Hi, we need a panel loader for small furniture shops: a two-axis gantry robot with a vacuum gripper. It takes the top board off a stack and lays it on the infeed conveyor of a saw or router, or does the reverse. Today two people lift every board, and the heavy ones are hard on their backs. Plan on 60 machines a year.

Boards are chipboard, MDF and ply, up to 2,440 x 1,220 mm and 100 kg, with the long side across the direction of travel. Some are only 1,000 x 500 mm, stacked in the middle, and some are already drilled. Nobody should have to reset anything for those. A stack starts 120 mm off the floor, ends at 1,500 mm, and may lean by 20 mm across a board. The conveyor is 900 mm high, its centre 2,300 mm from the stack's. We want four boards a minute, with 1.4 m/s along and 0.9 m/s up and down. The shops are dusty, work two shifts, and have 5 m under the roof and 5.2 m of floor length. A power cut or the stop button must not drop the board or let anything sink.

They have 400 V three-phase at 16 A, and air at 4 to 6 bar on a G1/2 male hose end, about 1,300 l/min of free air. The control cabinet stands beside the machine and isn't yours, nor are the fence and light curtain; you end at a plug and an air inlet. We're a steel fabrication and machining shop. Our mill takes 2.5 m in one setting, and two fitters put each machine together with a crane that lifts 800 kg.

# The design

## What has to move, and how hard

I estimate 199 kg for the carriage, 105 for the ram, 115 for the gripper and 100 for the board. So 519 kg moves along and 320 kg (3,140 N) moves up and down.

In an emergency stop the board sees about 5 m/s² along the beam, and as much on the way down. With friction of 0.5 on wood, the suction must give 100 × (9.8 + 5) + 100 × 5.1 / 0.5 = 2,500 N. I double that to 5,000 N.

Stack and conveyor need 2,300 + 1,220 = 3,520 mm between the supports. I give them 3,900 mm.

## Choices that shape the machine

| Question | Taken | Rejected | Why it loses |
|---|---|---|---|
| Support | two columns, 4,200 mm between centres | one column, cantilevered beam | 5,090 N at 3.25 m bends the same beam 0.87 mm instead of 0.12, and its 16.5 kN m needs a foot under the stack |
| Beam | closed box 300 × 400 × 10 | open 300 mm wide-flange section | about 200 times less torsion constant, and the load hangs in front |
| Lift | single ram | two-stage telescope | the ram tops out at 4.40 m under a 5 m roof; a telescope adds a second set of guides |
| Drive | rack and pinion | 32 mm ball screw, 20 mm lead | 0.9 m/s needs 2,700 rpm; whirling limits a 2 m screw to about 1,060 |
| Gripping face | foam with valved cells | 100 mm cups | 18 cups at 0.37 bar; small or drilled boards leave some open, each needing a valve |
| Vacuum | air ejectors | electric blower | a blower stops at once in a power cut; ejectors run on while the air tank lasts |

## A beam that must not twist

Ram, gripper and board hang 365 mm in front of the beam's axis. With the carriage that makes about 1.6 kN m. The box has J = 4 × (290 × 390)² × 10 / 1,360 = 3.8 × 10⁸ mm⁴, so at midspan it turns 0.00006 rad, or 0.13 mm at the lowest foam position.

The 400 mm height also gives the two rails their 336 mm spacing. Rails and rack sit on welded pads, milled after stress relief. Our mill reaches half the beam at a time, so each pad line is in two lengths.

The columns are 300 mm square, of 6 mm plate. Their feet reach 750 mm forward and 550 mm back, which keeps the hanging load inside the levelling screws. The beam's underside is at 2,100 mm, because the gripper passes beneath it. Fully raised, the rod ends clear it by about 100 mm.

## The ram and its guides

The ram is a 190 mm aluminium extrusion, 2,340 mm long. Its rails travel with it, and four size 25 blocks stay on the carriage, 440 mm apart in height. The worst side load comes from stopping along the beam with the ram down: (100 × 2.56 + 115 × 2.39 + 105 × 1.09) × 5.1 / 0.44 = 7.5 kN on the lower pair. Toward one side a milled flank takes it. Toward the other, eight M6 screws at about 10 kN and friction of 0.15 give 12 kN.

## Force on each axis

| | Along | Up and down |
|---|---|---|
| Servo, 10:1 planetary gearbox | 9.55 N m, 12 N m brake | 14.3 N m, 25 N m brake |
| Pinion, module 3 | 30 teeth | 20 teeth |
| Motor speed at full travel speed | 2,970 rpm | 2,865 rpm |
| Rack force, rated / peak | 1,910 / 3,820 N | 4,290 / 8,580 N |
| Steady need | friction | 3,140 N, 73% of rated |
| Stop from full speed, with 20 ms to answer | 220 mm | 100 mm |

The rotors count in those stops: ½ × 4 kg × 0.049² × 10² / 0.045² adds 237 kg along. A cam therefore marks the last 250 mm along and the last 120 mm up and down, where speed is held to 250 mm/s.

In a full mains failure the drives stop nothing. Without a brake the carriage could meet a 40 mm buffer at 1.4 m/s, which means at least 1.4² / 0.08 = 24.5 m/s². So its motor has a spring-set brake too. Its 12 N m give 12 × 10 / 0.045 = 2,670 N, or 3.5 m/s² on 519 + 237 kg, which is less than the 5 reckoned for the board. From full speed that takes 280 mm. The drive slows down for the cam at no more than 5 m/s², so at 1.4 m/s the buffer is still 190 + 250 = 440 mm away. That leaves 110 ms for the 24 V to go and the brake to set.

The vertical brake needs 3,140 × 0.03 / 10 = 9.4 N m, so there is no counterweight. On the way down at 0.9 m/s its 25 N m leave (8,330 − 3,140) / (320 + 774) = 4.7 m/s², with 774 kg for the rotor, and take 85 mm. The buffer is then 75 + 120 = 195 mm away, but the ram gains speed until the brake sets, so that may take only about 70 ms. At peak force the vertical gearbox's 32 mm shaft sees about 115 MPa in bending, without the keyway's notch; the maker has to confirm the radial load of 9.1 kN.

## Foam that ignores holes and short boards

Four bars, 1,240 × 130 mm, stand 305 and 820 mm to each side of the ram. Each has 87 foam cells of 393 mm². All 348 give 5,000 N at 0.37 bar. Above each cell a PET reed is drawn against a 3 mm hole when air rushes in, so an uncovered cell shuts itself. I estimate that it shuts at 9 l/min.

Each bar hangs on two sprung rods with 25 mm of stroke, 800 mm apart, which allows 1.8° of tilt. The spring rate is 79,000 × 2.5⁴ / (8 × 25.5³ × 12) = 1.9 N/mm, so each spring pushes with 47 to 95 N.

## Pieces and how they are made

At 60 a year, cut plate, bent sheet and sawn stock suit the shop. Ram and bar bodies earn their own extrusions, because slots and screw ports come with the section.

| Pieces | Material | Process and what it asks |
|---|---|---|
| Beam | S235 | sawn box; tapped after welding |
| Columns, seats, gussets | S235 | laser, bend, weld; mating holes finished after welding |
| Carriage plate | S235, 25 mm | laser; block seats milled from the same holes on both faces |
| Stops, cams, dogs | S235 | sawn bright flat, drilled |
| Pinions | 16MnCr5 | hobbed, case-hardened, ground |
| Covers | DC01, 2 mm | laser, bend, weld |
| Chain tray, trough | S235, 3 mm | laser, bend |
| Ram, bar bodies, frame rails | 6063-T6 | extruded; ram seats milled in one setting |
| Ram foot, cross arms, end caps | 6061-T6 | plate or bar, drilled or milled |
| Rods; bushes | stainless 303; phosphor bronze | turned |
| Valve and foam plates | 5052-H32 | laser |
| Reed foils; foam | PET; EPDM | cut flat |

Bought: rails, blocks, racks, servos, gearboxes, drag chains, buffers, ejectors, valves, sensors and felt oilers.

## Cables and air

Six cables and a 16 mm hose climb the right column, run inside the beam and enter the first chain behind it. One signal cable and the hose go on through the second chain to the gripper. The suction valves are normally open. Eight 1.5 mm ejector nozzles take about 1,100 l/min at 6 bar.

## Assembly and service

1. Weld, mill, tap and paint. Fit rails and rack, then lift the beam onto the levelled columns.
2. Slide the blocks onto the ram's rails on the bench, and screw them to the carriage plate.
3. Hang the carriage, set the pinions into mesh, and fit the motors.
4. Add gripper, chains, cables and covers.

A 16 mm plunger locks the ram for drive work, at holes 200 mm apart. Twelve screws free each foam plate, and the reed foil then lifts out for cleaning.

## Check against the brief

The model that follows doesn't yet have the catches I ask for under "Power cut or stop"; it can't be released until they are in.

- **100 kg, full-size board:** met by calculation at 0.37 bar; porous boards, and the vacuum at only 4 bar of supply, to be tested.
- **Small and drilled boards:** to be tested; it rests on the reeds sealing. A 500 mm board leaves at least 48 cells of each inner bar open, and these take 48 × 9 = 430 l/min to shut; whether two ejectors draw that has to be worked out from their suction curve.
- **Stack 120 to 1,500 mm, conveyor at 900 mm:** met; the foam reaches from 63 to 1,763 mm.
- **20 mm lean:** met for full-size boards, which take 20 × 800 / 1,220 = 13 of the 25 mm at each rod. Across a 500 mm board the bars follow 500 × 25 / 800 = 16 mm; the foam must take the other 4, which is to be tested.
- **2,300 mm between centres:** met; 2,570 mm of travel, 2,526 between limit switches.
- **Speeds:** met along the beam, with only 1% of motor speed left. Lifting a full board at 0.9 m/s takes 3,140 × 0.9 / 0.9 = 3.1 kW, just over the motor's 3 kW rating, for up to 2 s at a time; the lift speed has to be checked again with the catches' weight.
- **Four boards a minute:** I estimate 10 s a cycle, with stack and conveyor each 115 mm inside a slow zone; to be tested.
- **5 m roof, 5.2 m floor:** met, 4.40 m and 4.63 m.
- **Power cut or stop:** missed in a power cut; met for the stop button, where brakes and open valves hold ram and board. In a power cut the compressor stops too, and the ejectors empty its tank at 1,100 l/min. After that only their check flaps hold the board, for a time to be tested. So the gripper needs spring-closed catches that swing under the lifted board and carry it without air or current, after a burst hose too. How they reach under boards from 500 to 1,220 mm wide, and still clear the columns, 45 mm from the bars at the buffers, has to be worked out, and their weight falls on a lift motor that is already at its rating. By calculation the brakes stop carriage and ram before the buffers if they set within 110 and 70 ms, which must be settled with the makers of motors and cabinet; the run-out of both axes in a full mains failure is also to be tested.
- **Air:** met at 1,100 of the 1,300 l/min, through a G1/2 inlet. Below 4 bar the controller sets the board down. There is no receiver on the machine, so after a burst hose only the ejectors' check flaps hold it.
- **16 A supply:** met at the motors' ratings of 2 and 3 kW, against √3 × 400 × 16 = 11.1 kVA; short peaks with both axes accelerating are to be tested.
- **Dust, two shifts:** sealed blocks and felt oilers; life to be tested.
- **800 kg crane, 2.5 m mill:** met; the beam with its rails is about 640 kg, its longest pads are 1.72 m and the ram is 2.34 m.

One more weak spot: counting only its 5 mm walls, the lowered ram lets the foam swing about 3 mm in an emergency stop, so the controller releases a board only after it has settled.

design.py (build123d, millimetres) builds the pieces and their assembly, and ends with product, the parts list, where each made piece names the folder of its shop programs. Its other words: bodies: what moves as one, the first standing still; joins: how the copies of a body hold; joints: a tree, each at 0 in the pose drawn; stops: copies that meet at the end of a range; loops: pins that close a linkage; couples: gears, screws, belts and cables; springs: their two ends; cables: drawn only; order: each copy with the way it comes from, and how far; show: about six seconds of the product at work; along: threaded on before the wire is fixed; carries: the load of its use; yearly: how many are made in a year; spec: the ratings, loads, sizes and flows of such a product; drives: what moves each axis; tools: tool points with their payload; unit: two parts of one bought reducer or screw. Part 1 of 5:

FILE: design.py
"""Two-axis gantry panel loader with four foam vacuum bars."""

import math
from functools import cache
from typing import NamedTuple

from build123d import *


# Sheet and plate
COVER_T, THIN_T, WALL_T, FLANGE_T = 2, 3, 6, 20  # sheet thicknesses

# Beam; heights on beam and carriage count from the beam's middle
BEAM_L, BEAM_D, BEAM_H, BEAM_UNDER = 4500, 300, 400, 2100
BEAM_WALL, BEAM_R = 10, 12
BEAM_Z = BEAM_UNDER + BEAM_H / 2
PAD_T, RAIL_PAD_W, RACK_PAD_W = 10, 36, 30  # seats and shoulders are milled on the welded and stress-relieved beam
PAD_GAP = 40  # the table takes half the beam at a time, so each pad is in two lengths
SHOULDER_H, BLOCK_SUNK = 4, 3  # rails and racks lie against shoulders, and the blocks in milled seats
SEAT_PLAY, SEAT_FLOAT, SEAT_R = 0.2, 2, 8  # of each guide, one rail's blocks lie against one flank of their seats and the other's align themselves
RAIL_PAD_T = PAD_T + BLOCK_SUNK
X_RAIL_L, X_RAIL_Z = 3480, 168
GUSSET_W, GUSSET_H, GUSSET_T, GUSSET_LAND, GUSSET_XS = 50, 150, 12, 15, (1890, 2220)
NAME_PLATE, NAME_PLATE_T, NAME_PLATE_AT = (690, 160), 1, (1262, -24)
DOG, X_DOGS = (75, 25, 8), ((-1712, 50), (860, -57))
BEAM_PORT_D, BEAM_PORT_X, BEAM_CABLE_Y = 90, 295, 40
HAND_HOLE_D, HAND_COVER_W, HAND_SCREW = 130, 170, 70  # for drawing in the cables
BEAM_HAND_HOLES, COLUMN_HAND_Z = ((100, 0), (2100, 60)), 1740

# Columns; the foot reaches further to the front, under the load
COLUMN_W, KNEE_Z, FOOT_FRONT, FOOT_BACK, WALL_R = 300, 1020, 750, 550, 10
COLUMN_X = (BEAM_L - COLUMN_W) / 2
COLUMN_TOP = BEAM_UNDER - 2 * FLANGE_T
COLUMN_IN = COLUMN_W - 2 * WALL_T
BASE, LEVELLER_AT, LEVELLER_L = (430, 1340), (185, 635), 45
BASE_Y = (FOOT_BACK - FOOT_FRONT) / 2
ANCHOR_D, ANCHOR_YS = 22, (-520, 0, 520)  # for M20 anchors set on site
HAUNCH_W, HAUNCH_H = 125, 190
RIB_ZS, RIB_CLIP, COLUMN_PORT_D = (1040, COLUMN_TOP - HAUNCH_H), 15, 200
HEAD_IN, HEAD_OUT, HEAD_W = 300, 205, 410
SEAT_SCREW_X, SEAT_SCREW_Y, SEAT_SCREW_PITCH, SEAT_DOWEL_X = 177, 180, 110, 12
SOCKET_Z, SOCKET_CUT, SOCKET_SCREWS = 1200, (112, 35), (65, 16)  # panel cut-out of a size 24B heavy connector
EARTH_DROP, EARTH_LUG_L = 110, 24
REGULATOR_Z, REGULATOR_SCREWS, REGULATOR_OUT, AIR_PORT_D = 1480, (31, 45), 65, 28
INLET_GLAND_DROP, SHUT_OFF_W, SHUT_OFF_L, PRESSURE_SWITCH = 120, 44, 58, (24, 50)


class Guide(NamedTuple):
    """A profile rail and its ball block, to ISO 12090."""
    rail_w: float
    rail_h: float
    pitch: float
    screw: float
    seat: tuple
    block_w: float
    height: float
    gap: float
    block_l: float
    body_l: float
    holes: float
    tap: float


X_GUIDE = Guide(28, 26, 80, 8, (14, 12), 60, 45, 6, 98, 70, 40, 10)  # size 30
Z_GUIDE = Guide(23, 22, 60, 6, (11, 9), 48, 40, 5.5, 84, 58, 35, 8)  # size 25
GUIDE_PLAY = 0.04
X_BLOCK_HEADS, Z_BLOCK_HEADS = (15, 10.5), (11, 8.5)  # counterbores, so that covers and adjusting plates pass over the screws

# Racks and pinions
MODULE, PRESSURE_ANGLE, BACKLASH = 3, 20, 0.2
TOOTH_PITCH = math.pi * MODULE
RACK_W, RACK_PITCH_H, RACK_HOLE_H, RACK_HOLE_PITCH = 29, 26, 11, 125
X_RACK_TEETH, Z_RACK_TEETH, X_RACK_START, X_RACK_Z = 348, 212, -1715, 95
X_RACK_L = X_RACK_TEETH * TOOTH_PITCH
X_TEETH, Z_TEETH, FELT_TEETH = 30, 20, 18
PINION_W, PINION_L, PINION_HUB = 34, 58, 52
Z_SHIFT = 0.5  # profile shift, which leaves the small pinion a full rim over its keyway
KEY, KEY_SEAT, KEYWAY_TO = (10, 8, 50), 5, 19.3  # DIN 6885 on a 32 mm shaft
END_WASHER_D, END_WASHER_T = 43, 6
FELT_W, FELT_COLLAR, FELT_BORE, FELT_HEAD = 26, 15, 12, 4

# Servos, 180 frame: pilot 114.3, four M12 on a 200 circle. Gearboxes, 115 frame: pilot 90, four M8 on a 120 circle
SERVO_W, SERVO_FLANGE, SERVO_PILOT, SERVO_PCD, SERVO_SHAFT, SERVO_SHAFT_L = 180, 20, 114.3, 200, 35, 79
SERVO_BODY, SERVO_L, BRAKE_L, ENCODER_D, ENCODER_L = 174, 165, 45, 158, 40
POWER_PLUG_AT, POWER_PLUG = (0, 105, -140), (38, 72, 35)  # plug: diameter, rise, reach
ENCODER_PLUG_AT, ENCODER_PLUG = (35, 85, -22), (24, 50, 22)
GEAR_RATIO, GEAR_EFFICIENCY = 10, 0.9
GEAR_W, GEAR_L, GEAR_PILOT, GEAR_NOSE, GEAR_PCD, GEAR_SHAFT, GEAR_SHAFT_L = 115, 195, 90, 30, 120, 32, 88
X_TORQUE, Z_TORQUE, OVERLOAD = 9.55, 14.3, 2  # N m, rated; the drives limit the peak to what the gearboxes bear
ADJUSTER, ADJUSTER_SLOTS, ADJUSTER_SLOT = (226, 130, 20), (100, 45), (17, 11)
JACK, JACK_SCREWS, JACK_GAP = (50, 20, 20), 16, 10

# Carriage
CARRIAGE_X = -800
PLATE_T, PLATE_RIGHT, PLATE_LEFT, PLATE_EAR = 25, 350, 460, -77
COVER_IN, COVER_OUT, COVER_CHIN, COVER_TOP, COVER_KNEE, COVER_BOTTOM, COVER_D = 98, 465, 280, 430, 0, -230, 230
PLATE_TOP, PLATE_BOTTOM = COVER_TOP - COVER_T, COVER_BOTTOM + COVER_T
PLATE_BACK = -(BEAM_D / 2 + PAD_T + X_GUIDE.height)
PLATE_FRONT = PLATE_BACK - PLATE_T
COVER_SCREWS_TOP, COVER_SCREWS_BOTTOM, COVER_TAB = (160, 320), (160, 240), 20
LEFT_BAND_IN, CHAIN_GATE_W, CHAIN_GATE_TOP, CHAIN_GATE_BOTTOM = 130, 140, 450, 210
MOTOR_WINDOW, COVER_PORT_D, COVER_PORT_RISE, COVER_THROAT = 196, 58, 130, 46  # the cover draws off over the motor and its sockets
LEAD_NOTCH = (22, 45)
X_BLOCK_X = 310
Z_RAIL_X, Z_BLOCK_ZS = 60, (-130, 310)
GEAR_WINDOW, PLATE_PORT_D, PLATE_PORTS = 100, 60, ((-272, 240), (256, 240))
PLATE_WINDOW, PLATE_WINDOW_AT = (200, 180), (10, 85)
X_SWITCHES = ((-412, 50), (-440, -57))  # left and right limit; each answers from 22 before its buffer to 52 past it
ZONE_SWITCH_AT, ZONE_BRACKET, ZONE_BRACKET_Z, ZONE_BRACKET_SCREW = (-340, -50), (55, 175, 56), 235, (35, 15)  # over the beam's top
SWITCH_L, SWITCH_GAP = 80, 2
Z_SWITCH_X, Z_LIMIT_ZS, SWITCH_BRACKET = -135, (-90, -140), (92, 200, 80)
CARRIAGE_BOX_AT, CARRIAGE_EARTH_Z = (-372, 352), 175

# Ram; heights on it count from its lower end
RAM_W, RAM_L, RAM_Z, RAM_R, RAM_CAP_T = 190, 2340, 1580, 4, 10
RAM_Y = PLATE_FRONT - Z_GUIDE.height - RAM_W / 2
RAM_WALL, RAM_PORT, RAM_BOSS, RAM_SPINE, LEDGE = 5, 83, 21, 60, (22, 16)
Z_PAD_W, RACK_RIB_W = 35, 6  # the pads into which the rails' seats are milled, and the rack's shoulder
RAM_SLOT_Y, RAM_GROOVE_X, RAM_GROOVE = 40, 75, (4, 1.5)
Z_RAIL_L, Z_RACK_START, SLOT_BAR = 2320, 320, (16, 8)
Z_RACK_X = -(RAM_W / 2 + RACK_PITCH_H)
X_PINION = (-240, X_RACK_Z - MODULE * X_TEETH / 2)
Z_PINION = (Z_RACK_X - MODULE * (Z_TEETH / 2 + Z_SHIFT), 314)
X_FELT = (170, X_RACK_Z - MODULE * FELT_TEETH / 2)
Z_FELT = (Z_RACK_X - MODULE * FELT_TEETH / 2, 190)
RAM_FOOT, YOKE_SCREWS, YOKE_ACCESS_D = (260, RAM_W, 20), (113, 45), 22  # the screws go in from below, through the yoke
BOX, BOX_WALL, BOX_LID, BOX_SCREWS, LID_SCREWS, RAM_BOX_Z = (165, 135, 78), 3, 2, (50, 45), (75, 60), 135
GLANDS = [(x, z) for z in (56, 22) for x in (60, 30, 0, -30, -60)]
CARRIAGE_GLANDS, TERMINAL_Y = 8, -5
SLOT_MOUTH, SLOT_LIP, SLOT_W, SLOT_DEPTH, NUT_PITCH = 8.2, 4, 17, 16, 50  # 8 mm T-slot for M8 nuts

# Travel. An X buffer is met with the bars 45 mm from a column, which is more than the buffer's length.
# A cam marks the zone before each buffer. In it the axis may run at 250 mm/s, and its drive stops it at peak force if it is faster.
# With the rated load and 20 ms to answer, X stops from full speed in 220 mm and Z in 100; from 250 mm/s, at a limit switch, both stop in 12
X_END, X_BUFFER_TIPS, X_BUFFER_Z, X_BUFFER = 1285, (-1750, 1620), -10, (50, 40, 10)
X_RANGE = (-X_END - CARRIAGE_X, X_END - CARRIAGE_X)
Z_RANGE = (-1230, 470)
X_ZONE, Z_ZONE, Z_DOG_LEAD = 250, 120, 15  # how far before its buffer a cam or a dog is met
X_CAM_L, X_CAM_SCREWS, Z_CAM_L = 300, 250, 150
STOP_BLOCK, STOP_SCREW, STOP_BUFFER_H = (30, 110, 50), 40, 28
STRIKER, STRIKER_SCREW = (80, 56, 45), 15
Z_BUFFER, Z_BUFFER_X, Z_BUFFER_TIPS = (30, 40, 8), 18, (-155, 325)  # a pair at each end
Z_STOP, Z_STOP_SCREW, LUG, LUG_SCREW = (66, 100, 35), (22, 24), (66, 60, 35), (18, 15)
Z_STOP_ZS = [tip - side * (Z_BUFFER[1] + Z_STOP[1] / 2) for tip, side in zip(Z_BUFFER_TIPS, (-1, 1))]

# For work on the Z drive, a plunger in the upper ram stop locks the ram by one of a row of holes
PARK_PIN, PARK_STROKE, PARK_THREAD, PARK_BODY_L, PARK_KNOB = 16, 20, (24, 2), 28, (33, 24)
PARK_OFFSET, PARK_PITCH, PARK_HOLE_D, PARK_PORT_D = 10, 200, 17, 40
Z_STOP_MIDS = [z - side * PARK_OFFSET for z, side in zip(Z_STOP_ZS, (-1, 1))]
PARK_Z = Z_STOP_MIDS[1]

# Drag chains, 52 x 80 inside
LINK_PITCH, LINK_W, LINK_H, LINK_SIDE, LINK_PIN, CHAIN_R, CHAIN_LINKS = 78, 100, 72, 10, 22, 130, 29
LINK_BAR, LINK_ROOM, LINK_DIVIDERS, LINK_PLAY, LINK_SWING = (22, 6), 52, (-5, 21.5), 0.1, (-1, 36)
ANCHOR_L, ANCHOR_DROP, ANCHOR_HOLES, ANCHOR_HOLE_Y = 90, 38, (45, 75), 22  # end links
RELIEF_BLOCK_T = 8  # grips the cables at each end of a chain
ANCHOR_MID = sum(ANCHOR_HOLES) / 2
X_CHAIN_Y, X_CHAIN_FIXED, X_CHAIN_TOW = 250, (600, -72), (300, 416)
X_CHAIN_SPAN = 1400  # the upper run sags to the loop's height over this length
TRAY_W, TRAY_H, TRAY_X, TRAY_L = 122, 50, 420, 1720
TRAY_BRACKET, TRAY_BRACKET_XS, TRAY_SCREW = (170, 70, 70), (700, 1140, 1580, 2020), (20, 52)
TRAY_Z = X_CHAIN_FIXED[1] - ANCHOR_DROP - THIN_T
TOW_ARM, TOW_WALL, TOW_FLANGE, TOW_SCREWS = (80, 40, 530), 6, (150, 80, 10), (61, 25)  # wall and flange
TOW_AT = (X_CHAIN_TOW[0] - ANCHOR_MID, X_CHAIN_TOW[1] - ANCHOR_DROP - TOW_ARM[1] / 2)
TROUGH_W, TROUGH_H, TROUGH_Z, TROUGH_L, TROUGH_SCREW_ZS = 118, 32, 90, 2025, (30, 520, 1280, 1995)
DUCT_H, DUCT_L, DUCT_SCREW_H, DUCT_SCREW_ZS = 105, 820, 22, (60, 410, 760)
WELD_NUT_HOLE, WELD_NUT_T = 7, 4  # DIN 929 M5
CHAIN_PAD = (60, 104, 8)
Z_CHAIN_Z = 320
Z_CHAIN_RAM_X = RAM_W / 2 + THIN_T + CHAIN_PAD[2] + ANCHOR_DROP
Z_CHAIN_FIXED_X = Z_CHAIN_RAM_X + 2 * CHAIN_R
CHAIN_PAD_Z = BEAM_Z + Z_CHAIN_Z - ANCHOR_MID - RAM_Z
CHAIN_BRACKET, CHAIN_BRACKET_SCREW = (70, 185, 64), (50, 17)
MANIFOLD_Z, MANIFOLD_PORTS, MANIFOLD_REACH, MANIFOLD_H = 230, (-30, -10, 10, 30), 45, 46

# Gripper; heights on it count from the top of its frame rails
YOKE_TUBE, YOKE_WALL, YOKE_PAD_T, SADDLE, SADDLE_SCREW_Y = (150, 50, 930), 5, 15, (80, 260, 8), 110
GRIPPER_Z = RAM_Z - RAM_FOOT[2] - YOKE_PAD_T - YOKE_TUBE[1] - SADDLE[2]
FRAME_RAIL, FRAME_RAIL_X, FRAME_SLOT, FRAME_SLOT_DEPTH, FRAME_CORE = (160, 40, 1830), 280, 20, 13, 6.8  # 40 series profile
RAIL_CAP_T, RAIL_CAP_SCREW = 4, 3 * FRAME_SLOT
ARM, ARM_SCREW_SUNK, ROD_X, BAR_YS = (860, 90, 15), 2, 400, (-820, -305, 305, 820)
BAR_L, BAR_W, BAR_H, BAR_R, BAR_DROP, CAP_T = 1240, 130, 50, 3, 120, 25
GASKET_T, GASKET_GAP = 2, 1.5  # the ejector's collar stops the cap at a squeeze of a quarter
BODY_L = BAR_L - 2 * (CAP_T + GASKET_GAP)
BAR_WALL, BAR_FLOOR, BAR_ROOF, BAR_SLOT_Y, BAR_PORTS = 2.5, 4, 8, 40, (57, 17)
EJECTOR_D, EJECTOR_L, EJECTOR_Z, EJECTOR_NOSE, EJECTOR_COLLAR, SUCTION_X = 20, 100, 8, 12, 24, 540
EJECTOR_NOZZLE, EJECTOR_WAIST, EJECTOR_PORT_D, EXHAUST_D = 1.5, (15, 16), 5, 19
NOSE_RING, NOSE_GROOVE, NOSE_RING_Z = (9.5, 1.5), (9.6, 2), 4  # the O-ring that seals the ejector's nose in the cap, squeezed by a fifth
SILENCER_X, VACUUM_SWITCH_AT, BLOW_OFF_AT = 60, (-170, 21), (0, 21)
FOAM_T, FOIL_T, VALVE_PLATE_T = 20, 0.25, 0.8  # a reed of this foil and lift shuts at about 9 l/min
FOAM_PLATE_T, FOAM_SCREW_PITCH, FOAM_SCREW_HOLE, FLOOR_RIB = 3, 200, 15, (9, 15)
CELLS, CELL_PITCH, CELL, REED_CUT, SEAT_D, SEAT_X = (29, 3), 40, (28, 16), 2, 3, 5
HOLDER_FOOT, BAR_STROKE = (80, 106, 20), 25
ROD_D, ROD_COLLAR, ROD_THREAD, ROD_EYE, ROD_TIP, ROD_PLAY = 16, 20, 12, 18, 25, 0.12
ROD_WASHER = (13, 30, 6)  # DIN 7349; it reaches past the bush, so that bar and panel hang on the cross arm
RELIEF_D, RELIEF_W, ROD_CHAMFER = 9.4, 3, 1.2
PIVOT_D, PIVOT_L, PIVOT_THREAD, PIVOT_HEAD = 8, 50, (6, 11), (13, 5.5)  # ISO 7379 shoulder screw
PIVOT_Z, PIVOT_PLAY, PIVOT_FLOAT = HOLDER_FOOT[2] / 2, 0.1, 3  # a bar tilts on two pivots, one of them in a slot
FOOT_WINDOW, FOOT_NOTCH = ROD_COLLAR + 1, 24
BAR_TILT = math.degrees(math.asin(BAR_STROKE / (2 * ROD_X)))
BUSH_D, BUSH_DROP, BUSH_FLANGE, BUSH_FLANGE_T, BUSH_PRESS = 22, 35, 32, 4, 0.06
BUSH_SUNK = 0.5  # the bush ends below the top of the cross arm
BUSH_SEAT_L = ARM[2] - BUSH_SUNK
SPRING_D, SPRING_WIRE, SPRING_COILS, SPRING_FREE = 28, 2.5, 12, 120  # wire, coils and free length
HOLDER_GAP = BAR_DROP - HOLDER_FOOT[2]
SPRING_L = HOLDER_GAP - BUSH_FLANGE_T
ROD_SHOULDER, ROD_L = HOLDER_GAP - BUSH_DROP - BAR_STROKE, HOLDER_GAP + ARM[2]
VALVE, VALVE_X, VALVE_SCREWS, VALVE_COIL = (86, 80, 44), 333, (30, 12), (60, 50, 14)
HOSE_D, HOSE_Y, HOSE_Z, FEED_Z, NIPPLE_L, FITTING_H = 10, 28, 12, 33, 15, 24
BLOW_HOSE_D, ELBOW_H, ELBOW_L = 6, 18, 18
STACK_SENSOR_X, LEAD_CLIP_YS, LEAD_CLIP_T, LEAD_Z = -165, (-560, -245, 245, 560), 8, 18.5

# Cables and hoses
SIGNAL_D, LEAD_D = 8, 5
LANES = {"air": (16, -31.5), "gripper": (SIGNAL_D, -19), "carriage": (SIGNAL_D, -10.5), "x power": (11, 2), "z power": (12, 14),
         "x encoder": (7, 27), "z encoder": (7, 35)}  # diameter, place across the X chain
AIR_LANE, SIGNAL_LANE = 8, -22  # places across the Z chain

LEAD_IN = 0.5
COARSE = {4: 0.7, 5: 0.8, 6: 1, 8: 1.25, 10: 1.5, 12: 1.75, 16: 2, 20: 2.5}
CLEARANCE = {4: 4.5, 5: 5.5, 6: 6.6, 8: 9, 10: 11, 12: 13.5, 16: 17.5}
G_HALF, G_THREE_EIGHTHS, G_QUARTER, G_EIGHTH = (20.955, 1.814), (16.662, 1.337), (13.157, 1.337), (9.728, 0.907)  # ISO 228: diameter, pitch

UP, DOWN, LEFT, RIGHT, FRONT, BACK = (0, 0, 1), (0, 0, -1), (-1, 0, 0), (1, 0, 0), (0, -1, 0), (0, 1, 0)
ON_FLOOR = (Align.CENTER, Align.CENTER, Align.MIN)
HANGING = (Align.CENTER, Align.CENTER, Align.MAX)


# ---------------------------------------------------------------- shared features

class Holes(NamedTuple):
    """Like holes that enter at points and run along one way. A pitch taps them, a seat counterbores them, sink countersinks them."""
    d: float
    depth: float
    points: list
    along: tuple = DOWN
    blind: bool = False
    pitch: float = 0
    seat: tuple = ()
    sink: float = 0
    reamed: bool = False

    @property
    def drill_d(self):
        return round(self.d - (self.pitch or 0.2 * self.reamed), 1)

    @property
    def drill_depth(self):
        return self.depth + 3 * self.pitch * self.blind


def tapped(d, depth, points, along=DOWN, blind=False, pitch=0):
    return Holes(d, depth, points, along, blind, pitch or COARSE[d])


def clear(screw, depth, points, along=DOWN, **more):
    return Holes(CLEARANCE[screw], depth, points, along, **more)


def reamed(d, depth, points, along=DOWN, blind=False):
    return Holes(d, depth, points, along, blind, sink=d + 2 * LEAD_IN, reamed=True)


def cut_holes(*sets):
    """Cuts the holes in the part that is being built."""
    for h in sets:
        mouths = [Plane(p, z_dir=-Vector(h.along)) for p in h.points]
        with Locations(*mouths):
            Cylinder(h.d / 2, h.depth, align=HANGING, mode=Mode.SUBTRACT)
            if h.blind and h.pitch:
                Cylinder(h.drill_d / 2, h.drill_depth, align=HANGING, mode=Mode.SUBTRACT)
            if h.seat:
                Cylinder(h.seat[0] / 2, h.seat[1], align=HANGING, mode=Mode.SUBTRACT)
            if h.sink:
                Cone(1, h.sink / 2, h.sink / 2 - 1, align=HANGING, mode=Mode.SUBTRACT)
        if h.blind:
            with Locations(*[m.offset(-h.drill_depth) for m in mouths]):
                Cone(0, h.drill_d / 2, 0.3 * h.drill_d, align=HANGING, mode=Mode.SUBTRACT)


def corners(x, y, about=(0, 0)):
    return [(about[0] + i * x, about[1] + j * y) for i, j in ((-1, -1), (1, -1), (1, 1), (-1, 1))]


def bolt_square(pcd):
    return corners(pcd / math.sqrt(8), pcd / math.sqrt(8))


def at_height(z, points):
    return [(x, y, z) for x, y in points]


def row(length, pitch, margin=15):
    """As many evenly spaced places as fit on a length, about its middle."""
    count = int((length - 2 * margin) // pitch) + 1
    return [(k - (count - 1) / 2) * pitch for k in range(count)]


def boss(d, z0, z1, mode=Mode.ADD):
    """A round step on the z axis of the part that is being built."""
    with Locations((0, 0, min(z0, z1))):
        Cylinder(d / 2, abs(z1 - z0), align=ON_FLOOR, mode=mode)


def stub(d, length, at, way, mode=Mode.ADD):
    with Locations(Plane(at, z_dir=way)):
        Cylinder(d / 2, length, align=ON_FLOOR, mode=mode)


class Fold(NamedTuple):
    """The section of a bent sheet: the metal lies left of the line through the points."""
    points: list
    t: float
    r: float


def folded(fold):
    line = [Vector(*p) for p in fold.points]
    ways = [(b - a).normalized() for a, b in zip(line, line[1:])]
    lefts = [Vector(-w.Y, w.X) for w in ways]
    other = [p + (a + b) * (fold.t / (1 + a.dot(b))) for p, a, b in zip(line, lefts[:1] + lefts, lefts + lefts[-1:])]
    with BuildSketch(mode=Mode.PRIVATE) as section:
        Polygon(*line, *other[::-1], align=None)
        for k in range(1, len(line) - 1):
            outer, inner = (line[k], other[k]) if ways[k].dot(lefts[k - 1]) > 0 else (other[k], line[k])
            fillet(section.vertices().sort_by_distance(inner)[0], fold.r)
            fillet(section.vertices().sort_by_distance(outer)[0], fold.r + fold.t)
    return section.sketch


def t_slot():
    """Cuts a T-slot whose mouth looks along +y in the sketch that is being drawn."""
    Rectangle(SLOT_MOUTH, 2 * SLOT_LIP, mode=Mode.SUBTRACT)
    with Locations((0, -(SLOT_LIP + SLOT_DEPTH) / 2)):
        Rectangle(SLOT_W, SLOT_DEPTH - SLOT_LIP, mode=Mode.SUBTRACT)


def box_section(w, h, wall, r):
    with BuildSketch(mode=Mode.PRIVATE) as section:
        RectangleRounded(w, h, r)
        RectangleRounded(w - 2 * wall, h - 2 * wall, r - wall, mode=Mode.SUBTRACT)
    return section.sketch


def gear_outline(teeth, shift=0):
    """An involute spur gear with a tooth on +x."""
    pitch_r = MODULE * teeth / 2
    base_r, root_r, tip_r = pitch_r * math.cos(math.radians(PRESSURE_ANGLE)), pitch_r + (shift - 1.25) * MODULE, pitch_r + (shift + 1) * MODULE
    thickness = TOOTH_PITCH / 2 + 2 * shift * MODULE * math.tan(math.radians(PRESSURE_ANGLE)) - BACKLASH

    def involute(r):
        angle = math.acos(min(base_r / r, 1))
        return math.tan(angle) - angle

    def flank(r, side):
        angle = thickness / (2 * pitch_r) + involute(pitch_r) - involute(r)
        return r * math.cos(angle), side * r * math.sin(angle)

    radii = [base_r + (tip_r - base_r) * (k / 6) ** 1.5 for k in range(7)]
    with BuildSketch(mode=Mode.PRIVATE) as tooth:
        with BuildLine():
            for side in (-1, 1):
                Polyline((root_r - 2, 0), flank(root_r - 1, side), flank(base_r, side))
                Spline(*[flank(r, side) for r in radii])
            ThreePointArc(flank(tip_r, -1), (tip_r, 0), flank(tip_r, 1))
        make_face()
    with BuildSketch(mode=Mode.PRIVATE) as gear:
        Circle(root_r)
        with PolarLocations(0, teeth):
            add(tooth.sketch)
    return gear.sketch


# ---------------------------------------------------------------- columns

BASE_HOLES = [tapped(20, FLANGE_T, at_height(FLANGE_T, corners(*LEVELLER_AT))),
              Holes(ANCHOR_D, FLANGE_T, [(side * LEVELLER_AT[0], y, FLANGE_T) for side in (-1, 1) for y in ANCHOR_YS])]


def make_base_plate():
    with BuildPart() as plate:
        with BuildSketch():
            RectangleRounded(*BASE, 10)
        extrude(amount=FLANGE_T)
        cut_holes(*BASE_HOLES)
    return plate.part


FRONT_FOLD = Fold([(-COLUMN_W / 2, COLUMN_TOP), (-COLUMN_W / 2, KNEE_Z), (-FOOT_FRONT, FLANGE_T)], WALL_T, WALL_R)
BACK_FOLD = Fold([(FOOT_BACK, FLANGE_T), (COLUMN_W / 2, KNEE_Z), (COLUMN_W / 2, COLUMN_TOP)], WALL_T, WALL_R)


def make_column_side():
    with BuildPart() as side:
        with BuildSketch() as outline:
            Polygon(*FRONT_FOLD.points, *BACK_FOLD.points, align=None)
            fillet(outline.vertices().group_by(Axis.Y)[1], WALL_R)
        extrude(amount=WALL_T)
    return side.part


def standing(fold):
    """The fold with its slanted leg shortened, so that the square-cut edge stands on the base plate."""
    knee, foot = Vector(*fold.points[1]), min(fold.points, key=lambda p: p[1])
    way = (knee - Vector(*foot)).normalized()
    end = Vector(*foot) + way * (fold.t * abs(way.X) / way.Y)
    return fold._replace(points=[(end.X, end.Y) if p == foot else p for p in fold.points])


def make_column_front():
    with BuildPart() as wall:
        extrude(folded(standing(FRONT_FOLD)), amount=COLUMN_IN / 2, both=True)
    return wall.part


def make_column_back():
    with BuildPart() as wall:
        extrude(folded(standing(BACK_FOLD)), amount=COLUMN_IN / 2, both=True)
    return wall.part


INLET_HOLES = [tapped(4, WALL_T, [(COLUMN_W / 2, SOCKET_Z + v, u) for u, v in corners(*SOCKET_SCREWS)], LEFT),
               tapped(6, WALL_T, [(COLUMN_W / 2, REGULATOR_Z + REGULATOR_SCREWS[1], side * REGULATOR_SCREWS[0]) for side in (-1, 1)], LEFT),
               tapped(6, WALL_T, [(COLUMN_W / 2, SOCKET_Z - EARTH_DROP, 0)], LEFT),
               tapped(16, WALL_T, [(COLUMN_W / 2, REGULATOR_Z - INLET_GLAND_DROP, -REGULATOR_OUT)], LEFT, pitch=1.5),
               tapped(5, WALL_T, [(COLUMN_W / 2, COLUMN_HAND_Z + v, u) for u, v in corners(HAND_SCREW, HAND_SCREW)], LEFT)]


def make_inlet_back():
    """The right column's back, with a hand hole and the cut-outs for connector and air hose."""
    with BuildPart() as wall:
        extrude(folded(standing(BACK_FOLD)), amount=COLUMN_IN / 2, both=True)
        with BuildSketch(Plane.YZ.offset(COLUMN_W / 2)):
            with Locations((SOCKET_Z, 0)):
                RectangleRounded(*SOCKET_CUT[::-1], 3)
            with Locations((REGULATOR_Z, -REGULATOR_OUT)):
                Circle(AIR_PORT_D / 2)
            with Locations((COLUMN_HAND_Z, 0)):
                Circle(HAND_HOLE_D / 2)
        extrude(amount=-WALL_T, mode=Mode.SUBTRACT)
        cut_holes(*INLET_HOLES)
    return wall.part


HAND_COVER_HOLES = clear(5, COVER_T, at_height(COVER_T, corners(HAND_SCREW, HAND_SCREW)))


def make_hand_cover():
    with BuildPart() as cover:
        with BuildSketch():
            RectangleRounded(HAND_COVER_W, HAND_COVER_W, 10)
        extrude(amount=COVER_T)
        cut_holes(HAND_COVER_HOLES)
    return cover.part


def make_column_rib():
    with BuildPart() as rib:
        with BuildSketch() as outline:
            Rectangle(COLUMN_IN, COLUMN_IN)
            chamfer(outline.vertices(), RIB_CLIP)
            Circle(COLUMN_PORT_D / 2, mode=Mode.SUBTRACT)
        extrude(amount=WALL_T)
    return rib.part


HAUNCH_SLOPE = math.hypot(HAUNCH_W, HAUNCH_H)
HAUNCH_SETBACK = WALL_T * HAUNCH_H / HAUNCH_W


def make_haunch_cheek():
    with BuildPart() as cheek:
        with BuildSketch():
            Polygon((0, 0), (-HAUNCH_W, 0), (0, -HAUNCH_H), align=None)
        extrude(amount=WALL_T)
    return cheek.part


def make_haunch_plate():
    length = HAUNCH_SLOPE - HAUNCH_SETBACK - WALL_T * HAUNCH_W / HAUNCH_H
    with BuildPart() as plate:
        with BuildSketch():
            Rectangle(length, COLUMN_IN, align=(Align.MIN, Align.CENTER))
            with Locations((20, 0)):
                Circle(WALL_T / 2, mode=Mode.SUBTRACT)  # vents the welded hollow
        extrude(amount=WALL_T)
    return plate.part


SEAT_SCREWS = [(SEAT_SCREW_X - k * SEAT_SCREW_PITCH, side * SEAT_SCREW_Y) for side in (-1, 1) for k in range(5)]
SEAT_SCREWS += [(SEAT_SCREW_X, side * SEAT_SCREW_Y / 3) for side in (-1, 1)]
SEAT_DOWELS = [(SEAT_DOWEL_X, side * SEAT_SCREW_Y) for side in (-1, 1)]
HEAD_HOLES = [tapped(16, FLANGE_T, at_height(FLANGE_T, SEAT_SCREWS)), reamed(12, FLANGE_T, at_height(FLANGE_T, SEAT_DOWELS))]
SEAT_HOLES = [clear(16, FLANGE_T, at_height(FLANGE_T, SEAT_SCREWS)), HEAD_HOLES[1]]


def flange_outline():
    with BuildSketch(mode=Mode.PRIVATE) as outline:
        with Locations(((HEAD_OUT - HEAD_IN) / 2, 0)):
            RectangleRounded(HEAD_IN + HEAD_OUT, HEAD_W, 10)
        Circle(COLUMN_PORT_D / 2, mode=Mode.SUBTRACT)
    return outline.sketch


def make_head_plate():
    with BuildPart() as plate:
        extrude(flange_outline(), amount=FLANGE_T)
        cut_holes(*HEAD_HOLES)
    return plate.part


# ---------------------------------------------------------------- beam

def make_beam_seat():
    with BuildPart() as plate:
        extrude(flange_outline(), amount=FLANGE_T)
        cut_holes(*SEAT_HOLES)
    return plate.part


def rack_holes(teeth):
    return [teeth * TOOTH_PITCH / 2 + x for x in row(teeth * TOOTH_PITCH, RACK_HOLE_PITCH, 30)]


TUBE_L = BEAM_L - 2 * WALL_T
RACK_PAD_Z = X_RACK_Z + RACK_PITCH_H - RACK_HOLE_H
X_RACK_SCREWS = [(X_RACK_START + x, RACK_PAD_Z) for x in rack_holes(X_RACK_TEETH)]
X_RAIL_SCREWS = [(x, side * X_RAIL_Z) for side in (-1, 1) for x in row(X_RAIL_L, X_GUIDE.pitch)]
STOP_XS = [tip + side * (X_BUFFER[1] + STOP_BLOCK[0] / 2) for tip, side in zip(X_BUFFER_TIPS, (-1, 1))]
STOP_SCREWS = [(x, X_BUFFER_Z + side * STOP_SCREW) for x in STOP_XS for side in (-1, 1)]
X_DOG_SCREWS = [(x + side * NUT_PITCH / 2, z) for x, z in X_DOGS for side in (-1, 1)]
X_CAM_XS = [ZONE_SWITCH_AT[0] + side * (X_END - X_ZONE + X_CAM_L / 2) for side in (-1, 1)]
TRAY_SCREWS = [(x + side * TRAY_SCREW[0], TRAY_Z - TRAY_SCREW[1]) for x in TRAY_BRACKET_XS for side in (-1, 1)]
BEAM_PORTS = [Holes(BEAM_PORT_D, BEAM_WALL, [(BEAM_PORT_X, BEAM_D / 2, X_CHAIN_FIXED[1])], FRONT),
              Holes(BEAM_PORT_D, BEAM_WALL, [(side * COLUMN_X, BEAM_CABLE_Y, -BEAM_H / 2) for side in (-1, 1)], UP),
              Holes(HAND_HOLE_D, BEAM_WALL, [(x, BEAM_D / 2, z) for x, z in BEAM_HAND_HOLES], FRONT)]
BEAM_HOLES = [tapped(8, BEAM_WALL, [(x, -BEAM_D / 2, z) for x, z in X_RAIL_SCREWS + X_RACK_SCREWS + X_DOG_SCREWS], BACK),
              tapped(10, BEAM_WALL, [(x, -BEAM_D / 2, z) for x, z in STOP_SCREWS], BACK),
              tapped(8, BEAM_WALL, [(x, BEAM_D / 2, z) for x, z in TRAY_SCREWS], FRONT),
              tapped(8, BEAM_WALL, [(x + side * X_CAM_SCREWS / 2, ZONE_SWITCH_AT[1], BEAM_H / 2) for x in X_CAM_XS for side in (-1, 1)]),
              tapped(5, BEAM_WALL, [(x, BEAM_D / 2, z) for hole in BEAM_HAND_HOLES for x, z in corners(HAND_SCREW, HAND_SCREW, hole)], FRONT)]


def make_beam():
    with BuildPart() as beam:
        extrude(Plane.YZ * box_section(BEAM_D, BEAM_H, BEAM_WALL, BEAM_R), amount=TUBE_L / 2, both=True)
        cut_holes(*BEAM_PORTS, *BEAM_HOLES)
    return beam.part


def make_beam_end():
    with BuildPart() as plate:
        with BuildSketch():
            RectangleRounded(BEAM_D, BEAM_H, BEAM_R)
        extrude(amount=WALL_T)
    return plate.part


def make_gusset():
    with BuildPart() as gusset:
        with BuildSketch() as outline:
            Polygon((0, 0), (GUSSET_W, 0), (GUSSET_W, GUSSET_LAND), (GUSSET_LAND, GUSSET_H), (0, GUSSET_H), align=None)
            chamfer(outline.vertices().sort_by_distance((0, 0))[0], BEAM_R)
        extrude(amount=GUSSET_T)
    return gusset.part


def make_pad(size, shoulder_y, holes):
    """A seat, with a shoulder from shoulder_y to the nearer edge."""
    length, width, height = size
    edge = math.copysign(width / 2, shoulder_y)
    with BuildPart() as pad:
        Box(*size, align=ON_FLOOR)
        with Locations((0, (shoulder_y + edge) / 2, height)):
            Box(length, abs(edge - shoulder_y), SHOULDER_H, align=ON_FLOOR)
        cut_holes(*holes)
    return pad.part


RAIL_PAD = (len(row(X_RAIL_L, X_GUIDE.pitch)) // 2 * X_GUIDE.pitch - PAD_GAP, RAIL_PAD_W, RAIL_PAD_T)
RAIL_PAD_HOLES = [tapped(8, RAIL_PAD_T, [(x, 0, RAIL_PAD_T) for x in row(RAIL_PAD[0], X_GUIDE.pitch)])]
RAIL_SHOULDER_Y = -X_GUIDE.rail_w / 2


def make_rail_pad():
    return make_pad(RAIL_PAD, RAIL_SHOULDER_Y, RAIL_PAD_HOLES)


RACK_PAD = (len(X_RACK_SCREWS) // 2 * RACK_HOLE_PITCH - PAD_GAP, RACK_PAD_W, PAD_T)
RACK_PAD_HOLES = [tapped(8, PAD_T, [(x, 0, PAD_T) for x in row(RACK_PAD[0], RACK_HOLE_PITCH)])]
RACK_SHOULDER_Y = RACK_HOLE_H


def make_rack_pad():
    return make_pad(RACK_PAD, RACK_SHOULDER_Y, RACK_PAD_HOLES)


STOP_BLOCK_HOLES = [clear(10, STOP_BLOCK[2], [(0, side * STOP_SCREW, STOP_BLOCK[2]) for side in (-1, 1)], seat=(18, 11)),
                    tapped(X_BUFFER[2], STOP_BLOCK[0], [(STOP_BLOCK[0] / 2, 0, STOP_BUFFER_H)], LEFT)]


def make_stop_block():
    with BuildPart() as block:
        Box(*STOP_BLOCK, align=ON_FLOOR)
        cut_holes(*STOP_BLOCK_HOLES)
    return block.part


DOG_HOLES = [clear(8, DOG[2], [(side * NUT_PITCH / 2, 0, DOG[2]) for side in (-1, 1)], sink=18)]
X_CAM_HOLES = [clear(8, DOG[2], [(side * X_CAM_SCREWS / 2, 0, DOG[2]) for side in (-1, 1)], sink=18)]


def make_dog(length, holes):
    with BuildPart() as dog:
        Box(length, *DOG[1:], align=ON_FLOOR)
        cut_holes(*holes)
    return dog.part


def make_switch_dog():
    return make_dog(DOG[0], DOG_HOLES)


def make_x_cam():
    return make_dog(X_CAM_L, X_CAM_HOLES)


def make_z_cam():
    return make_dog(Z_CAM_L, DOG_HOLES)


def make_name_plate():
    with BuildPart() as plate:
        with BuildSketch():
            RectangleRounded(*NAME_PLATE, 8)
        extrude(amount=NAME_PLATE_T)
    return plate.part


def channel(width, height, t):
    return Fold([(-width / 2, height), (-width / 2, 0), (width / 2, 0), (width / 2, height)], t, t)


def angle(foot, web, t, r):
    """An angle with its outer corner at the origin, the foot along +x and the web along +y."""
    return Fold([(0, web), (0, 0), (foot, 0)], t, r)


ANCHOR_SCREWS = [(x, side * ANCHOR_HOLE_Y) for x in ANCHOR_HOLES for side in (-1, 1)]
TRAY_FOLD = channel(TRAY_W, TRAY_H, THIN_T)
TRAY_HOLES = [clear(6, THIN_T, [(y, THIN_T, X_CHAIN_FIXED[0] - x - TRAY_X) for x, y in ANCHOR_SCREWS], FRONT)]


def make_chain_tray():
    with BuildPart() as tray:
        extrude(folded(TRAY_FOLD), amount=TRAY_L, dir=UP)
        cut_holes(*TRAY_HOLES)
    return tray.part


TRAY_BRACKET_FOLD = angle(*TRAY_BRACKET[:2], WALL_T, WALL_R)


def make_tray_bracket():
    with BuildPart() as bracket:
        extrude(folded(TRAY_BRACKET_FOLD), amount=TRAY_BRACKET[2] / 2, both=True)
        cut_holes(clear(8, WALL_T, [(0, TRAY_SCREW[1], side * TRAY_SCREW[0]) for side in (-1, 1)], RIGHT))
    return bracket.part


# ---------------------------------------------------------------- carriage

X_BLOCKS = corners(X_BLOCK_X, X_RAIL_Z)
Z_BLOCKS = [(side * Z_RAIL_X, z) for z in Z_BLOCK_ZS for side in (-1, 1)]
X_BLOCK_SCREWS = [p for block in X_BLOCKS for p in corners(X_GUIDE.holes / 2, X_GUIDE.holes / 2, block)]
Z_BLOCK_SCREWS = [p for block in Z_BLOCKS for p in corners(Z_GUIDE.holes / 2, Z_GUIDE.holes / 2, block)]
STRIKER_XS = [tip - side * (X_END + STRIKER[0] / 2) for tip, side in zip(X_BUFFER_TIPS, (-1, 1))]
STRIKER_SCREWS = [(x, X_BUFFER_Z + side * STRIKER_SCREW) for x in STRIKER_XS for side in (-1, 1)]
X_SEATS = [((x, z - SEAT_PLAY / 2), (X_GUIDE.block_l + 2 * SEAT_R, X_GUIDE.block_w + (SEAT_PLAY if z > 0 else SEAT_FLOAT))) for x, z in X_BLOCKS]
Z_SEATS = [((x - SEAT_PLAY / 2, z), (Z_GUIDE.block_w + (SEAT_PLAY if x < 0 else SEAT_FLOAT), Z_GUIDE.block_l + 2 * SEAT_R)) for x, z in Z_BLOCKS]
Z_STOP_SCREWS = [p for z in Z_STOP_MIDS for p in corners(*Z_STOP_SCREW, (0, z))]
ZONE_BRACKET_SCREWS = [(ZONE_SWITCH_AT[0] + side * ZONE_BRACKET_SCREW[1], ZONE_BRACKET_Z + ZONE_BRACKET_SCREW[0]) for side in (-1, 1)]
ADJUSTER_SCREWS = corners(*ADJUSTER_SLOTS, X_PINION) + corners(*ADJUSTER_SLOTS[::-1], Z_PINION)
JACK_OFFSET = ADJUSTER[1] / 2 + JACK_GAP + JACK[1] / 2
JACK_BLOCK_SCREWS = [p for s in (-JACK_SCREWS, JACK_SCREWS)
                     for p in ((X_PINION[0] + s, X_PINION[1] - JACK_OFFSET), (Z_PINION[0] - JACK_OFFSET, Z_PINION[1] + s))]
SWITCH_BRACKET_Z = sum(Z_LIMIT_ZS) / 2
SWITCH_BRACKET_SCREW = (76, 25)
SWITCH_BRACKET_SCREWS = [(Z_SWITCH_X - SWITCH_BRACKET_SCREW[0], SWITCH_BRACKET_Z + side * SWITCH_BRACKET_SCREW[1]) for side in (-1, 1)]
CHAIN_BRACKET_AT = (Z_CHAIN_FIXED_X - ANCHOR_DROP, Z_CHAIN_Z - ANCHOR_MID)
CHAIN_BRACKET_SCREWS = [(CHAIN_BRACKET_AT[0] - CHAIN_BRACKET_SCREW[0], CHAIN_BRACKET_AT[1] + side * CHAIN_BRACKET_SCREW[1]) for side in (-1, 1)]
SWITCH_HOLES = tapped(12, PLATE_T, at_height(PLATE_T, X_SWITCHES), pitch=1)
X_BLOCK_HOLES = clear(8, PLATE_T, at_height(PLATE_T, X_BLOCK_SCREWS), seat=X_BLOCK_HEADS)
Z_BLOCK_HOLES = clear(6, PLATE_T, at_height(0, Z_BLOCK_SCREWS), UP, seat=Z_BLOCK_HEADS)
PLATE_HOLES = [
    clear(10, PLATE_T, at_height(PLATE_T, STRIKER_SCREWS + Z_STOP_SCREWS)),
    tapped(10, PLATE_T, at_height(PLATE_T, ADJUSTER_SCREWS + [X_FELT, Z_FELT])),
    tapped(8, PLATE_T, at_height(PLATE_T, corners(*TOW_SCREWS, TOW_AT) + CHAIN_BRACKET_SCREWS)),
    tapped(6, PLATE_T, at_height(PLATE_T, JACK_BLOCK_SCREWS + SWITCH_BRACKET_SCREWS + ZONE_BRACKET_SCREWS + [(CARRIAGE_BOX_AT[0], CARRIAGE_EARTH_Z)])),
    SWITCH_HOLES,
    tapped(5, 12, at_height(PLATE_T, corners(*BOX_SCREWS, CARRIAGE_BOX_AT)), blind=True),
    tapped(5, 12, [(side * x, PLATE_TOP, PLATE_T / 2) for side in (-1, 1) for x in COVER_SCREWS_TOP], FRONT, blind=True),
    tapped(5, 12, [(side * x, PLATE_BOTTOM, PLATE_T / 2) for side in (-1, 1) for x in COVER_SCREWS_BOTTOM], BACK, blind=True),
]


def carriage_outline():
    with BuildSketch(mode=Mode.PRIVATE) as outline:
        Polygon((-PLATE_RIGHT, PLATE_BOTTOM), (PLATE_RIGHT, PLATE_BOTTOM), (PLATE_RIGHT, PLATE_TOP), (-PLATE_LEFT, PLATE_TOP),
                (-PLATE_LEFT, PLATE_EAR), (-PLATE_RIGHT, PLATE_EAR), align=None)
        fillet(outline.vertices(), 8)
        with Locations(X_PINION, Z_PINION):
            Circle(GEAR_WINDOW / 2, mode=Mode.SUBTRACT)
        with Locations(*PLATE_PORTS):
            Circle(PLATE_PORT_D / 2, mode=Mode.SUBTRACT)
        with Locations(PLATE_WINDOW_AT):
            RectangleRounded(*PLATE_WINDOW, 30, mode=Mode.SUBTRACT)
        with Locations((0, PARK_Z)):
            Circle(PARK_PORT_D / 2, mode=Mode.SUBTRACT)
    return outline.sketch


def make_carriage_plate():
    with BuildPart() as plate:
        extrude(carriage_outline(), amount=PLATE_T, dir=UP)
        for seats, floor in ((X_SEATS, 0), (Z_SEATS, PLATE_T - BLOCK_SUNK)):
            with BuildSketch(Plane.XY.offset(floor)):
                for centre, size in seats:
                    with Locations(centre):
                        RectangleRounded(*size, SEAT_R)
            extrude(amount=BLOCK_SUNK, mode=Mode.SUBTRACT)
        cut_holes(X_BLOCK_HOLES, Z_BLOCK_HOLES, *PLATE_HOLES)
    return plate.part


STRIKER_HOLES = [tapped(10, 20, [(0, side * STRIKER_SCREW, STRIKER[2]) for side in (-1, 1)], blind=True)]


def make_striker():
    with BuildPart() as block:
        Box(*STRIKER, align=ON_FLOOR)
        cut_holes(*STRIKER_HOLES)
    return block.part


Z_STOP_HOLES = [tapped(10, 20, at_height(Z_STOP[2], corners(*Z_STOP_SCREW, (0, -PARK_OFFSET))), blind=True),
                tapped(Z_BUFFER[2], 23, [(side * Z_BUFFER_X, Z_STOP[1] / 2, Z_STOP[2] / 2) for side in (-1, 1)], FRONT, blind=True),
                tapped(PARK_THREAD[0], Z_STOP[2], [(0, -PARK_OFFSET, Z_STOP[2])], pitch=PARK_THREAD[1])]


def make_ram_stop():
    with BuildPart() as block:
        Box(*Z_STOP, align=ON_FLOOR)
        cut_holes(*Z_STOP_HOLES)
    return block.part


ADJUSTER_SEAT = reamed(GEAR_PILOT, ADJUSTER[2], [(0, 0, ADJUSTER[2])])
ADJUSTER_HOLES = [clear(8, ADJUSTER[2], at_height(0, bolt_square(GEAR_PCD)), UP, seat=(15, 9))]


def make_adjusting_plate():
    """Carries a gearbox by its pilot (H7); the slots let the pinion be set into mesh."""
    with BuildPart() as plate:
        with BuildSketch():
            RectangleRounded(*ADJUSTER[:2], 8)
            with Locations(*corners(*ADJUSTER_SLOTS)):
                SlotOverall(*ADJUSTER_SLOT, rotation=90, mode=Mode.SUBTRACT)
        extrude(amount=ADJUSTER[2])
        cut_holes(ADJUSTER_SEAT, *ADJUSTER_HOLES)
    return plate.part


JACK_HOLES = [clear(6, JACK[2], [(side * JACK_SCREWS, 0, JACK[2]) for side in (-1, 1)]),
              tapped(8, JACK[1], [(0, JACK[1] / 2, JACK[2] / 2)], FRONT)]


def make_jack_block():
    with BuildPart() as block:
        Box(*JACK, align=ON_FLOOR)
        cut_holes(*JACK_HOLES)
    return block.part


def make_pinion(teeth, shift=0):
    with BuildPart() as pinion:
        extrude(gear_outline(teeth, shift), amount=PINION_W, dir=UP)
        boss(PINION_HUB, PINION_W, PINION_L)
        chamfer(pinion.edges().group_by(Axis.Z)[-1], 1)
        cut_holes(reamed(GEAR_SHAFT, PINION_L, [(0, 0, PINION_L)]))
        Box(KEYWAY_TO, KEY[0], PINION_L, align=(Align.MIN, Align.CENTER, Align.MIN), mode=Mode.SUBTRACT)
    return pinion.part


def make_x_pinion():
    return make_pinion(X_TEETH)


def make_z_pinion():
    return make_pinion(Z_TEETH, Z_SHIFT)


END_WASHER_HOLE = clear(8, END_WASHER_T, [(0, 0, END_WASHER_T)], sink=18)


def make_end_washer():
    with BuildPart() as washer:
        boss(END_WASHER_D, 0, END_WASHER_T)
        chamfer(washer.edges().group_by(Axis.Z)[-1], 1)
        cut_holes(END_WASHER_HOLE)
    return washer.part


TOW_REACH = X_CHAIN_Y - PLATE_BACK - TOW_FLANGE[2]
TOW_HOLES = [tapped(6, TOW_WALL, [(x - ANCHOR_MID, TOW_ARM[1] / 2, TOW_REACH + y) for x, y in ANCHOR_SCREWS], FRONT)]


def make_tow_arm():
    with BuildPart() as arm:
        extrude(box_section(*TOW_ARM[:2], TOW_WALL, 2 * TOW_WALL), amount=TOW_ARM[2])
        cut_holes(*TOW_HOLES)
    return arm.part


TOW_FLANGE_HOLES = [clear(8, TOW_FLANGE[2], at_height(TOW_FLANGE[2], corners(*TOW_SCREWS)))]


def make_tow_flange():
    with BuildPart() as flange:
        Box(*TOW_FLANGE, align=ON_FLOOR)
        cut_holes(*TOW_FLANGE_HOLES)
    return flange.part


CHAIN_BRACKET_FOLD = angle(*CHAIN_BRACKET[:2], WALL_T, WALL_R)

CHAIN_BRACKET_HOLES = [tapped(6, WALL_T, [(0, PLATE_FRONT - RAM_Y + y, x - ANCHOR_MID) for x, y in ANCHOR_SCREWS], RIGHT)]


def make_chain_bracket():
    with BuildPart() as bracket:
        extrude(folded(CHAIN_BRACKET_FOLD), amount=CHAIN_BRACKET[2] / 2, both=True)
        cut_holes(clear(8, WALL_T, [(CHAIN_BRACKET_SCREW[0], 0, side * CHAIN_BRACKET_SCREW[1]) for side in (-1, 1)], BACK), *CHAIN_BRACKET_HOLES)
    return bracket.part


Z_SWITCHES = [(RAM_SLOT_Y, Z_LIMIT_ZS[1]), (RAM_SLOT_Y, Z_LIMIT_ZS[0]), (-RAM_SLOT_Y, SWITCH_BRACKET_Z)]  # upper limit, lower limit, zones and home
SWITCH_BRACKET_FOLD = angle(*SWITCH_BRACKET[:2], WALL_T, WALL_R)


def make_switch_bracket():
    with BuildPart() as bracket:
        extrude(folded(SWITCH_BRACKET_FOLD), amount=SWITCH_BRACKET[2] / 2, both=True)
        cut_holes(clear(6, WALL_T, [(SWITCH_BRACKET_SCREW[0], 0, side * SWITCH_BRACKET_SCREW[1]) for side in (-1, 1)], BACK),
                  Holes(12.5, WALL_T, [(0, PLATE_FRONT - RAM_Y - y, z - SWITCH_BRACKET_Z) for y, z in Z_SWITCHES], RIGHT))
    return bracket.part


ZONE_BRACKET_FOLD = angle(*ZONE_BRACKET[:2], WALL_T, WALL_R)


def make_zone_bracket():
    with BuildPart() as bracket:
        extrude(folded(ZONE_BRACKET_FOLD), amount=ZONE_BRACKET[2] / 2, both=True)
        cut_holes(clear(6, WALL_T, [(ZONE_BRACKET_SCREW[0], 0, side * ZONE_BRACKET_SCREW[1]) for side in (-1, 1)], BACK),
                  Holes(12.5, WALL_T, [(0, ZONE_SWITCH_AT[1] - PLATE_BACK, 0)], RIGHT))
    return bracket.part


def cover_outline(inner):
    return [(inner, COVER_BOTTOM), (COVER_CHIN, COVER_BOTTOM), (COVER_OUT, COVER_KNEE), (COVER_OUT, COVER_TOP), (inner, COVER_TOP)]


def cover_face():
    with BuildSketch(mode=Mode.PRIVATE) as face:
        Polygon(*cover_outline(COVER_IN), align=None)
        fillet(face.vertices().sort_by(Axis.X)[2:], 2 * COVER_T)
    return face.sketch


def make_right_cover_face():
    with BuildPart() as face:
        extrude(cover_face(), amount=COVER_T, dir=UP)
    return face.part


COVER_PORT = (X_PINION[0], X_PINION[1] + COVER_PORT_RISE)


def make_left_cover_face():
    with BuildPart() as face:
        extrude(cover_face().mirror(Plane.YZ), amount=COVER_T, dir=UP)
        with BuildSketch():
            with Locations(X_PINION):
                RectangleRounded(MOTOR_WINDOW, MOTOR_WINDOW, 6)
            with Locations(COVER_PORT):
                Circle(COVER_PORT_D / 2)
                Rectangle(COVER_THROAT, COVER_PORT_RISE, align=(Align.CENTER, Align.MAX))
        extrude(amount=COVER_T, mode=Mode.SUBTRACT)
    return face.part


RIGHT_BAND_FOLD = Fold(cover_outline(COVER_IN), COVER_T, COVER_T)
LEFT_BAND_FOLD = Fold([(-x, z) for x, z in cover_outline(LEFT_BAND_IN)[::-1]], COVER_T, COVER_T)


def cover_tabs(side):
    """Adds the tabs by which a cover's band is screwed to the edges of the carriage plate."""
    for (a, b), under in ((COVER_SCREWS_TOP, PLATE_TOP), (COVER_SCREWS_BOTTOM, COVER_BOTTOM)):
        with Locations((side * (a + b) / 2, under, 0)):
            Box(b - a + 2 * COVER_TAB, COVER_T, PLATE_T, align=(Align.CENTER, Align.MIN, Align.MAX))
        cut_holes(Holes(6, COVER_T, [(side * x, under, -PLATE_T / 2) for x in (a, b)], BACK))


def make_left_cover_band():
    """The notch in the slant lets the right limit switch's lead in."""
    slant = Vector(COVER_OUT - COVER_CHIN, COVER_BOTTOM - COVER_KNEE)
    notch = Vector(-COVER_OUT, COVER_KNEE) + slant * ((COVER_OUT + X_SWITCHES[1][0]) / slant.X)
    with BuildPart() as band:
        extrude(folded(LEFT_BAND_FOLD), amount=COVER_D - COVER_T, dir=UP)
        cover_tabs(-1)
        with BuildSketch(Plane(notch, slant, slant.cross(Vector(UP)))):
            RectangleRounded(LEAD_NOTCH[0], 2 * LEAD_NOTCH[1], 6)
        extrude(amount=COVER_T, both=True, mode=Mode.SUBTRACT)
    return band.part


def make_right_cover_band():
    with BuildPart() as band:
        extrude(folded(RIGHT_BAND_FOLD), amount=COVER_D - COVER_T, dir=UP)
        cover_tabs(1)
        for reach, height in ((CHAIN_GATE_TOP, COVER_TOP), (CHAIN_GATE_BOTTOM, PLATE_BOTTOM)):
            with BuildSketch(Plane.XZ.offset(-height)):
                with Locations((0, PLATE_FRONT - RAM_Y)):
                    RectangleRounded(2 * reach, CHAIN_GATE_W, 8)
            extrude(amount=COVER_T, mode=Mode.SUBTRACT)
    return band.part


# ---------------------------------------------------------------- ram

RAM_CORNER_PORTS = corners(RAM_PORT, RAM_PORT)
RAM_PORTS = RAM_CORNER_PORTS + [(RAM_PORT, 0), (0, RAM_PORT), (-RAM_PORT, 0), (0, -RAM_PORT)]
Z_RACK_SCREW_X = -(RAM_W / 2 + RACK_HOLE_H)
Z_RACK_SCREW_ZS = [Z_RACK_START + z for z in rack_holes(Z_RACK_TEETH)]
LUG_ZS = [BEAM_Z + tip + side * LUG[1] / 2 - travel - RAM_Z for tip, side, travel in zip(Z_BUFFER_TIPS, (-1, 1), Z_RANGE[::-1])]
PARK_ZS = [BEAM_Z + PARK_Z - RAM_Z - k * PARK_PITCH for k in range(math.ceil(Z_RANGE[0] / PARK_PITCH), Z_RANGE[1] // PARK_PITCH + 1)]
RAM_HOLES = [tapped(10, 25, at_height(0, RAM_PORTS), UP),
             tapped(10, 25, at_height(RAM_L, RAM_CORNER_PORTS)),
             tapped(8, LEDGE[1], [(Z_RACK_SCREW_X, RAM_W / 2, z) for z in Z_RACK_SCREW_ZS], FRONT),
             tapped(10, RAM_BOSS, [(x, RAM_W / 2, z) for lug in LUG_ZS for x, z in corners(*LUG_SCREW, (0, lug))], FRONT),
             Holes(PARK_HOLE_D, RAM_BOSS, [(0, RAM_W / 2, z) for z in PARK_ZS], FRONT, sink=PARK_HOLE_D + 2),
             tapped(5, 2 * RAM_WALL, [(x, -RAM_W / 2, RAM_BOX_Z + z) for x, z in corners(*BOX_SCREWS)], BACK)]
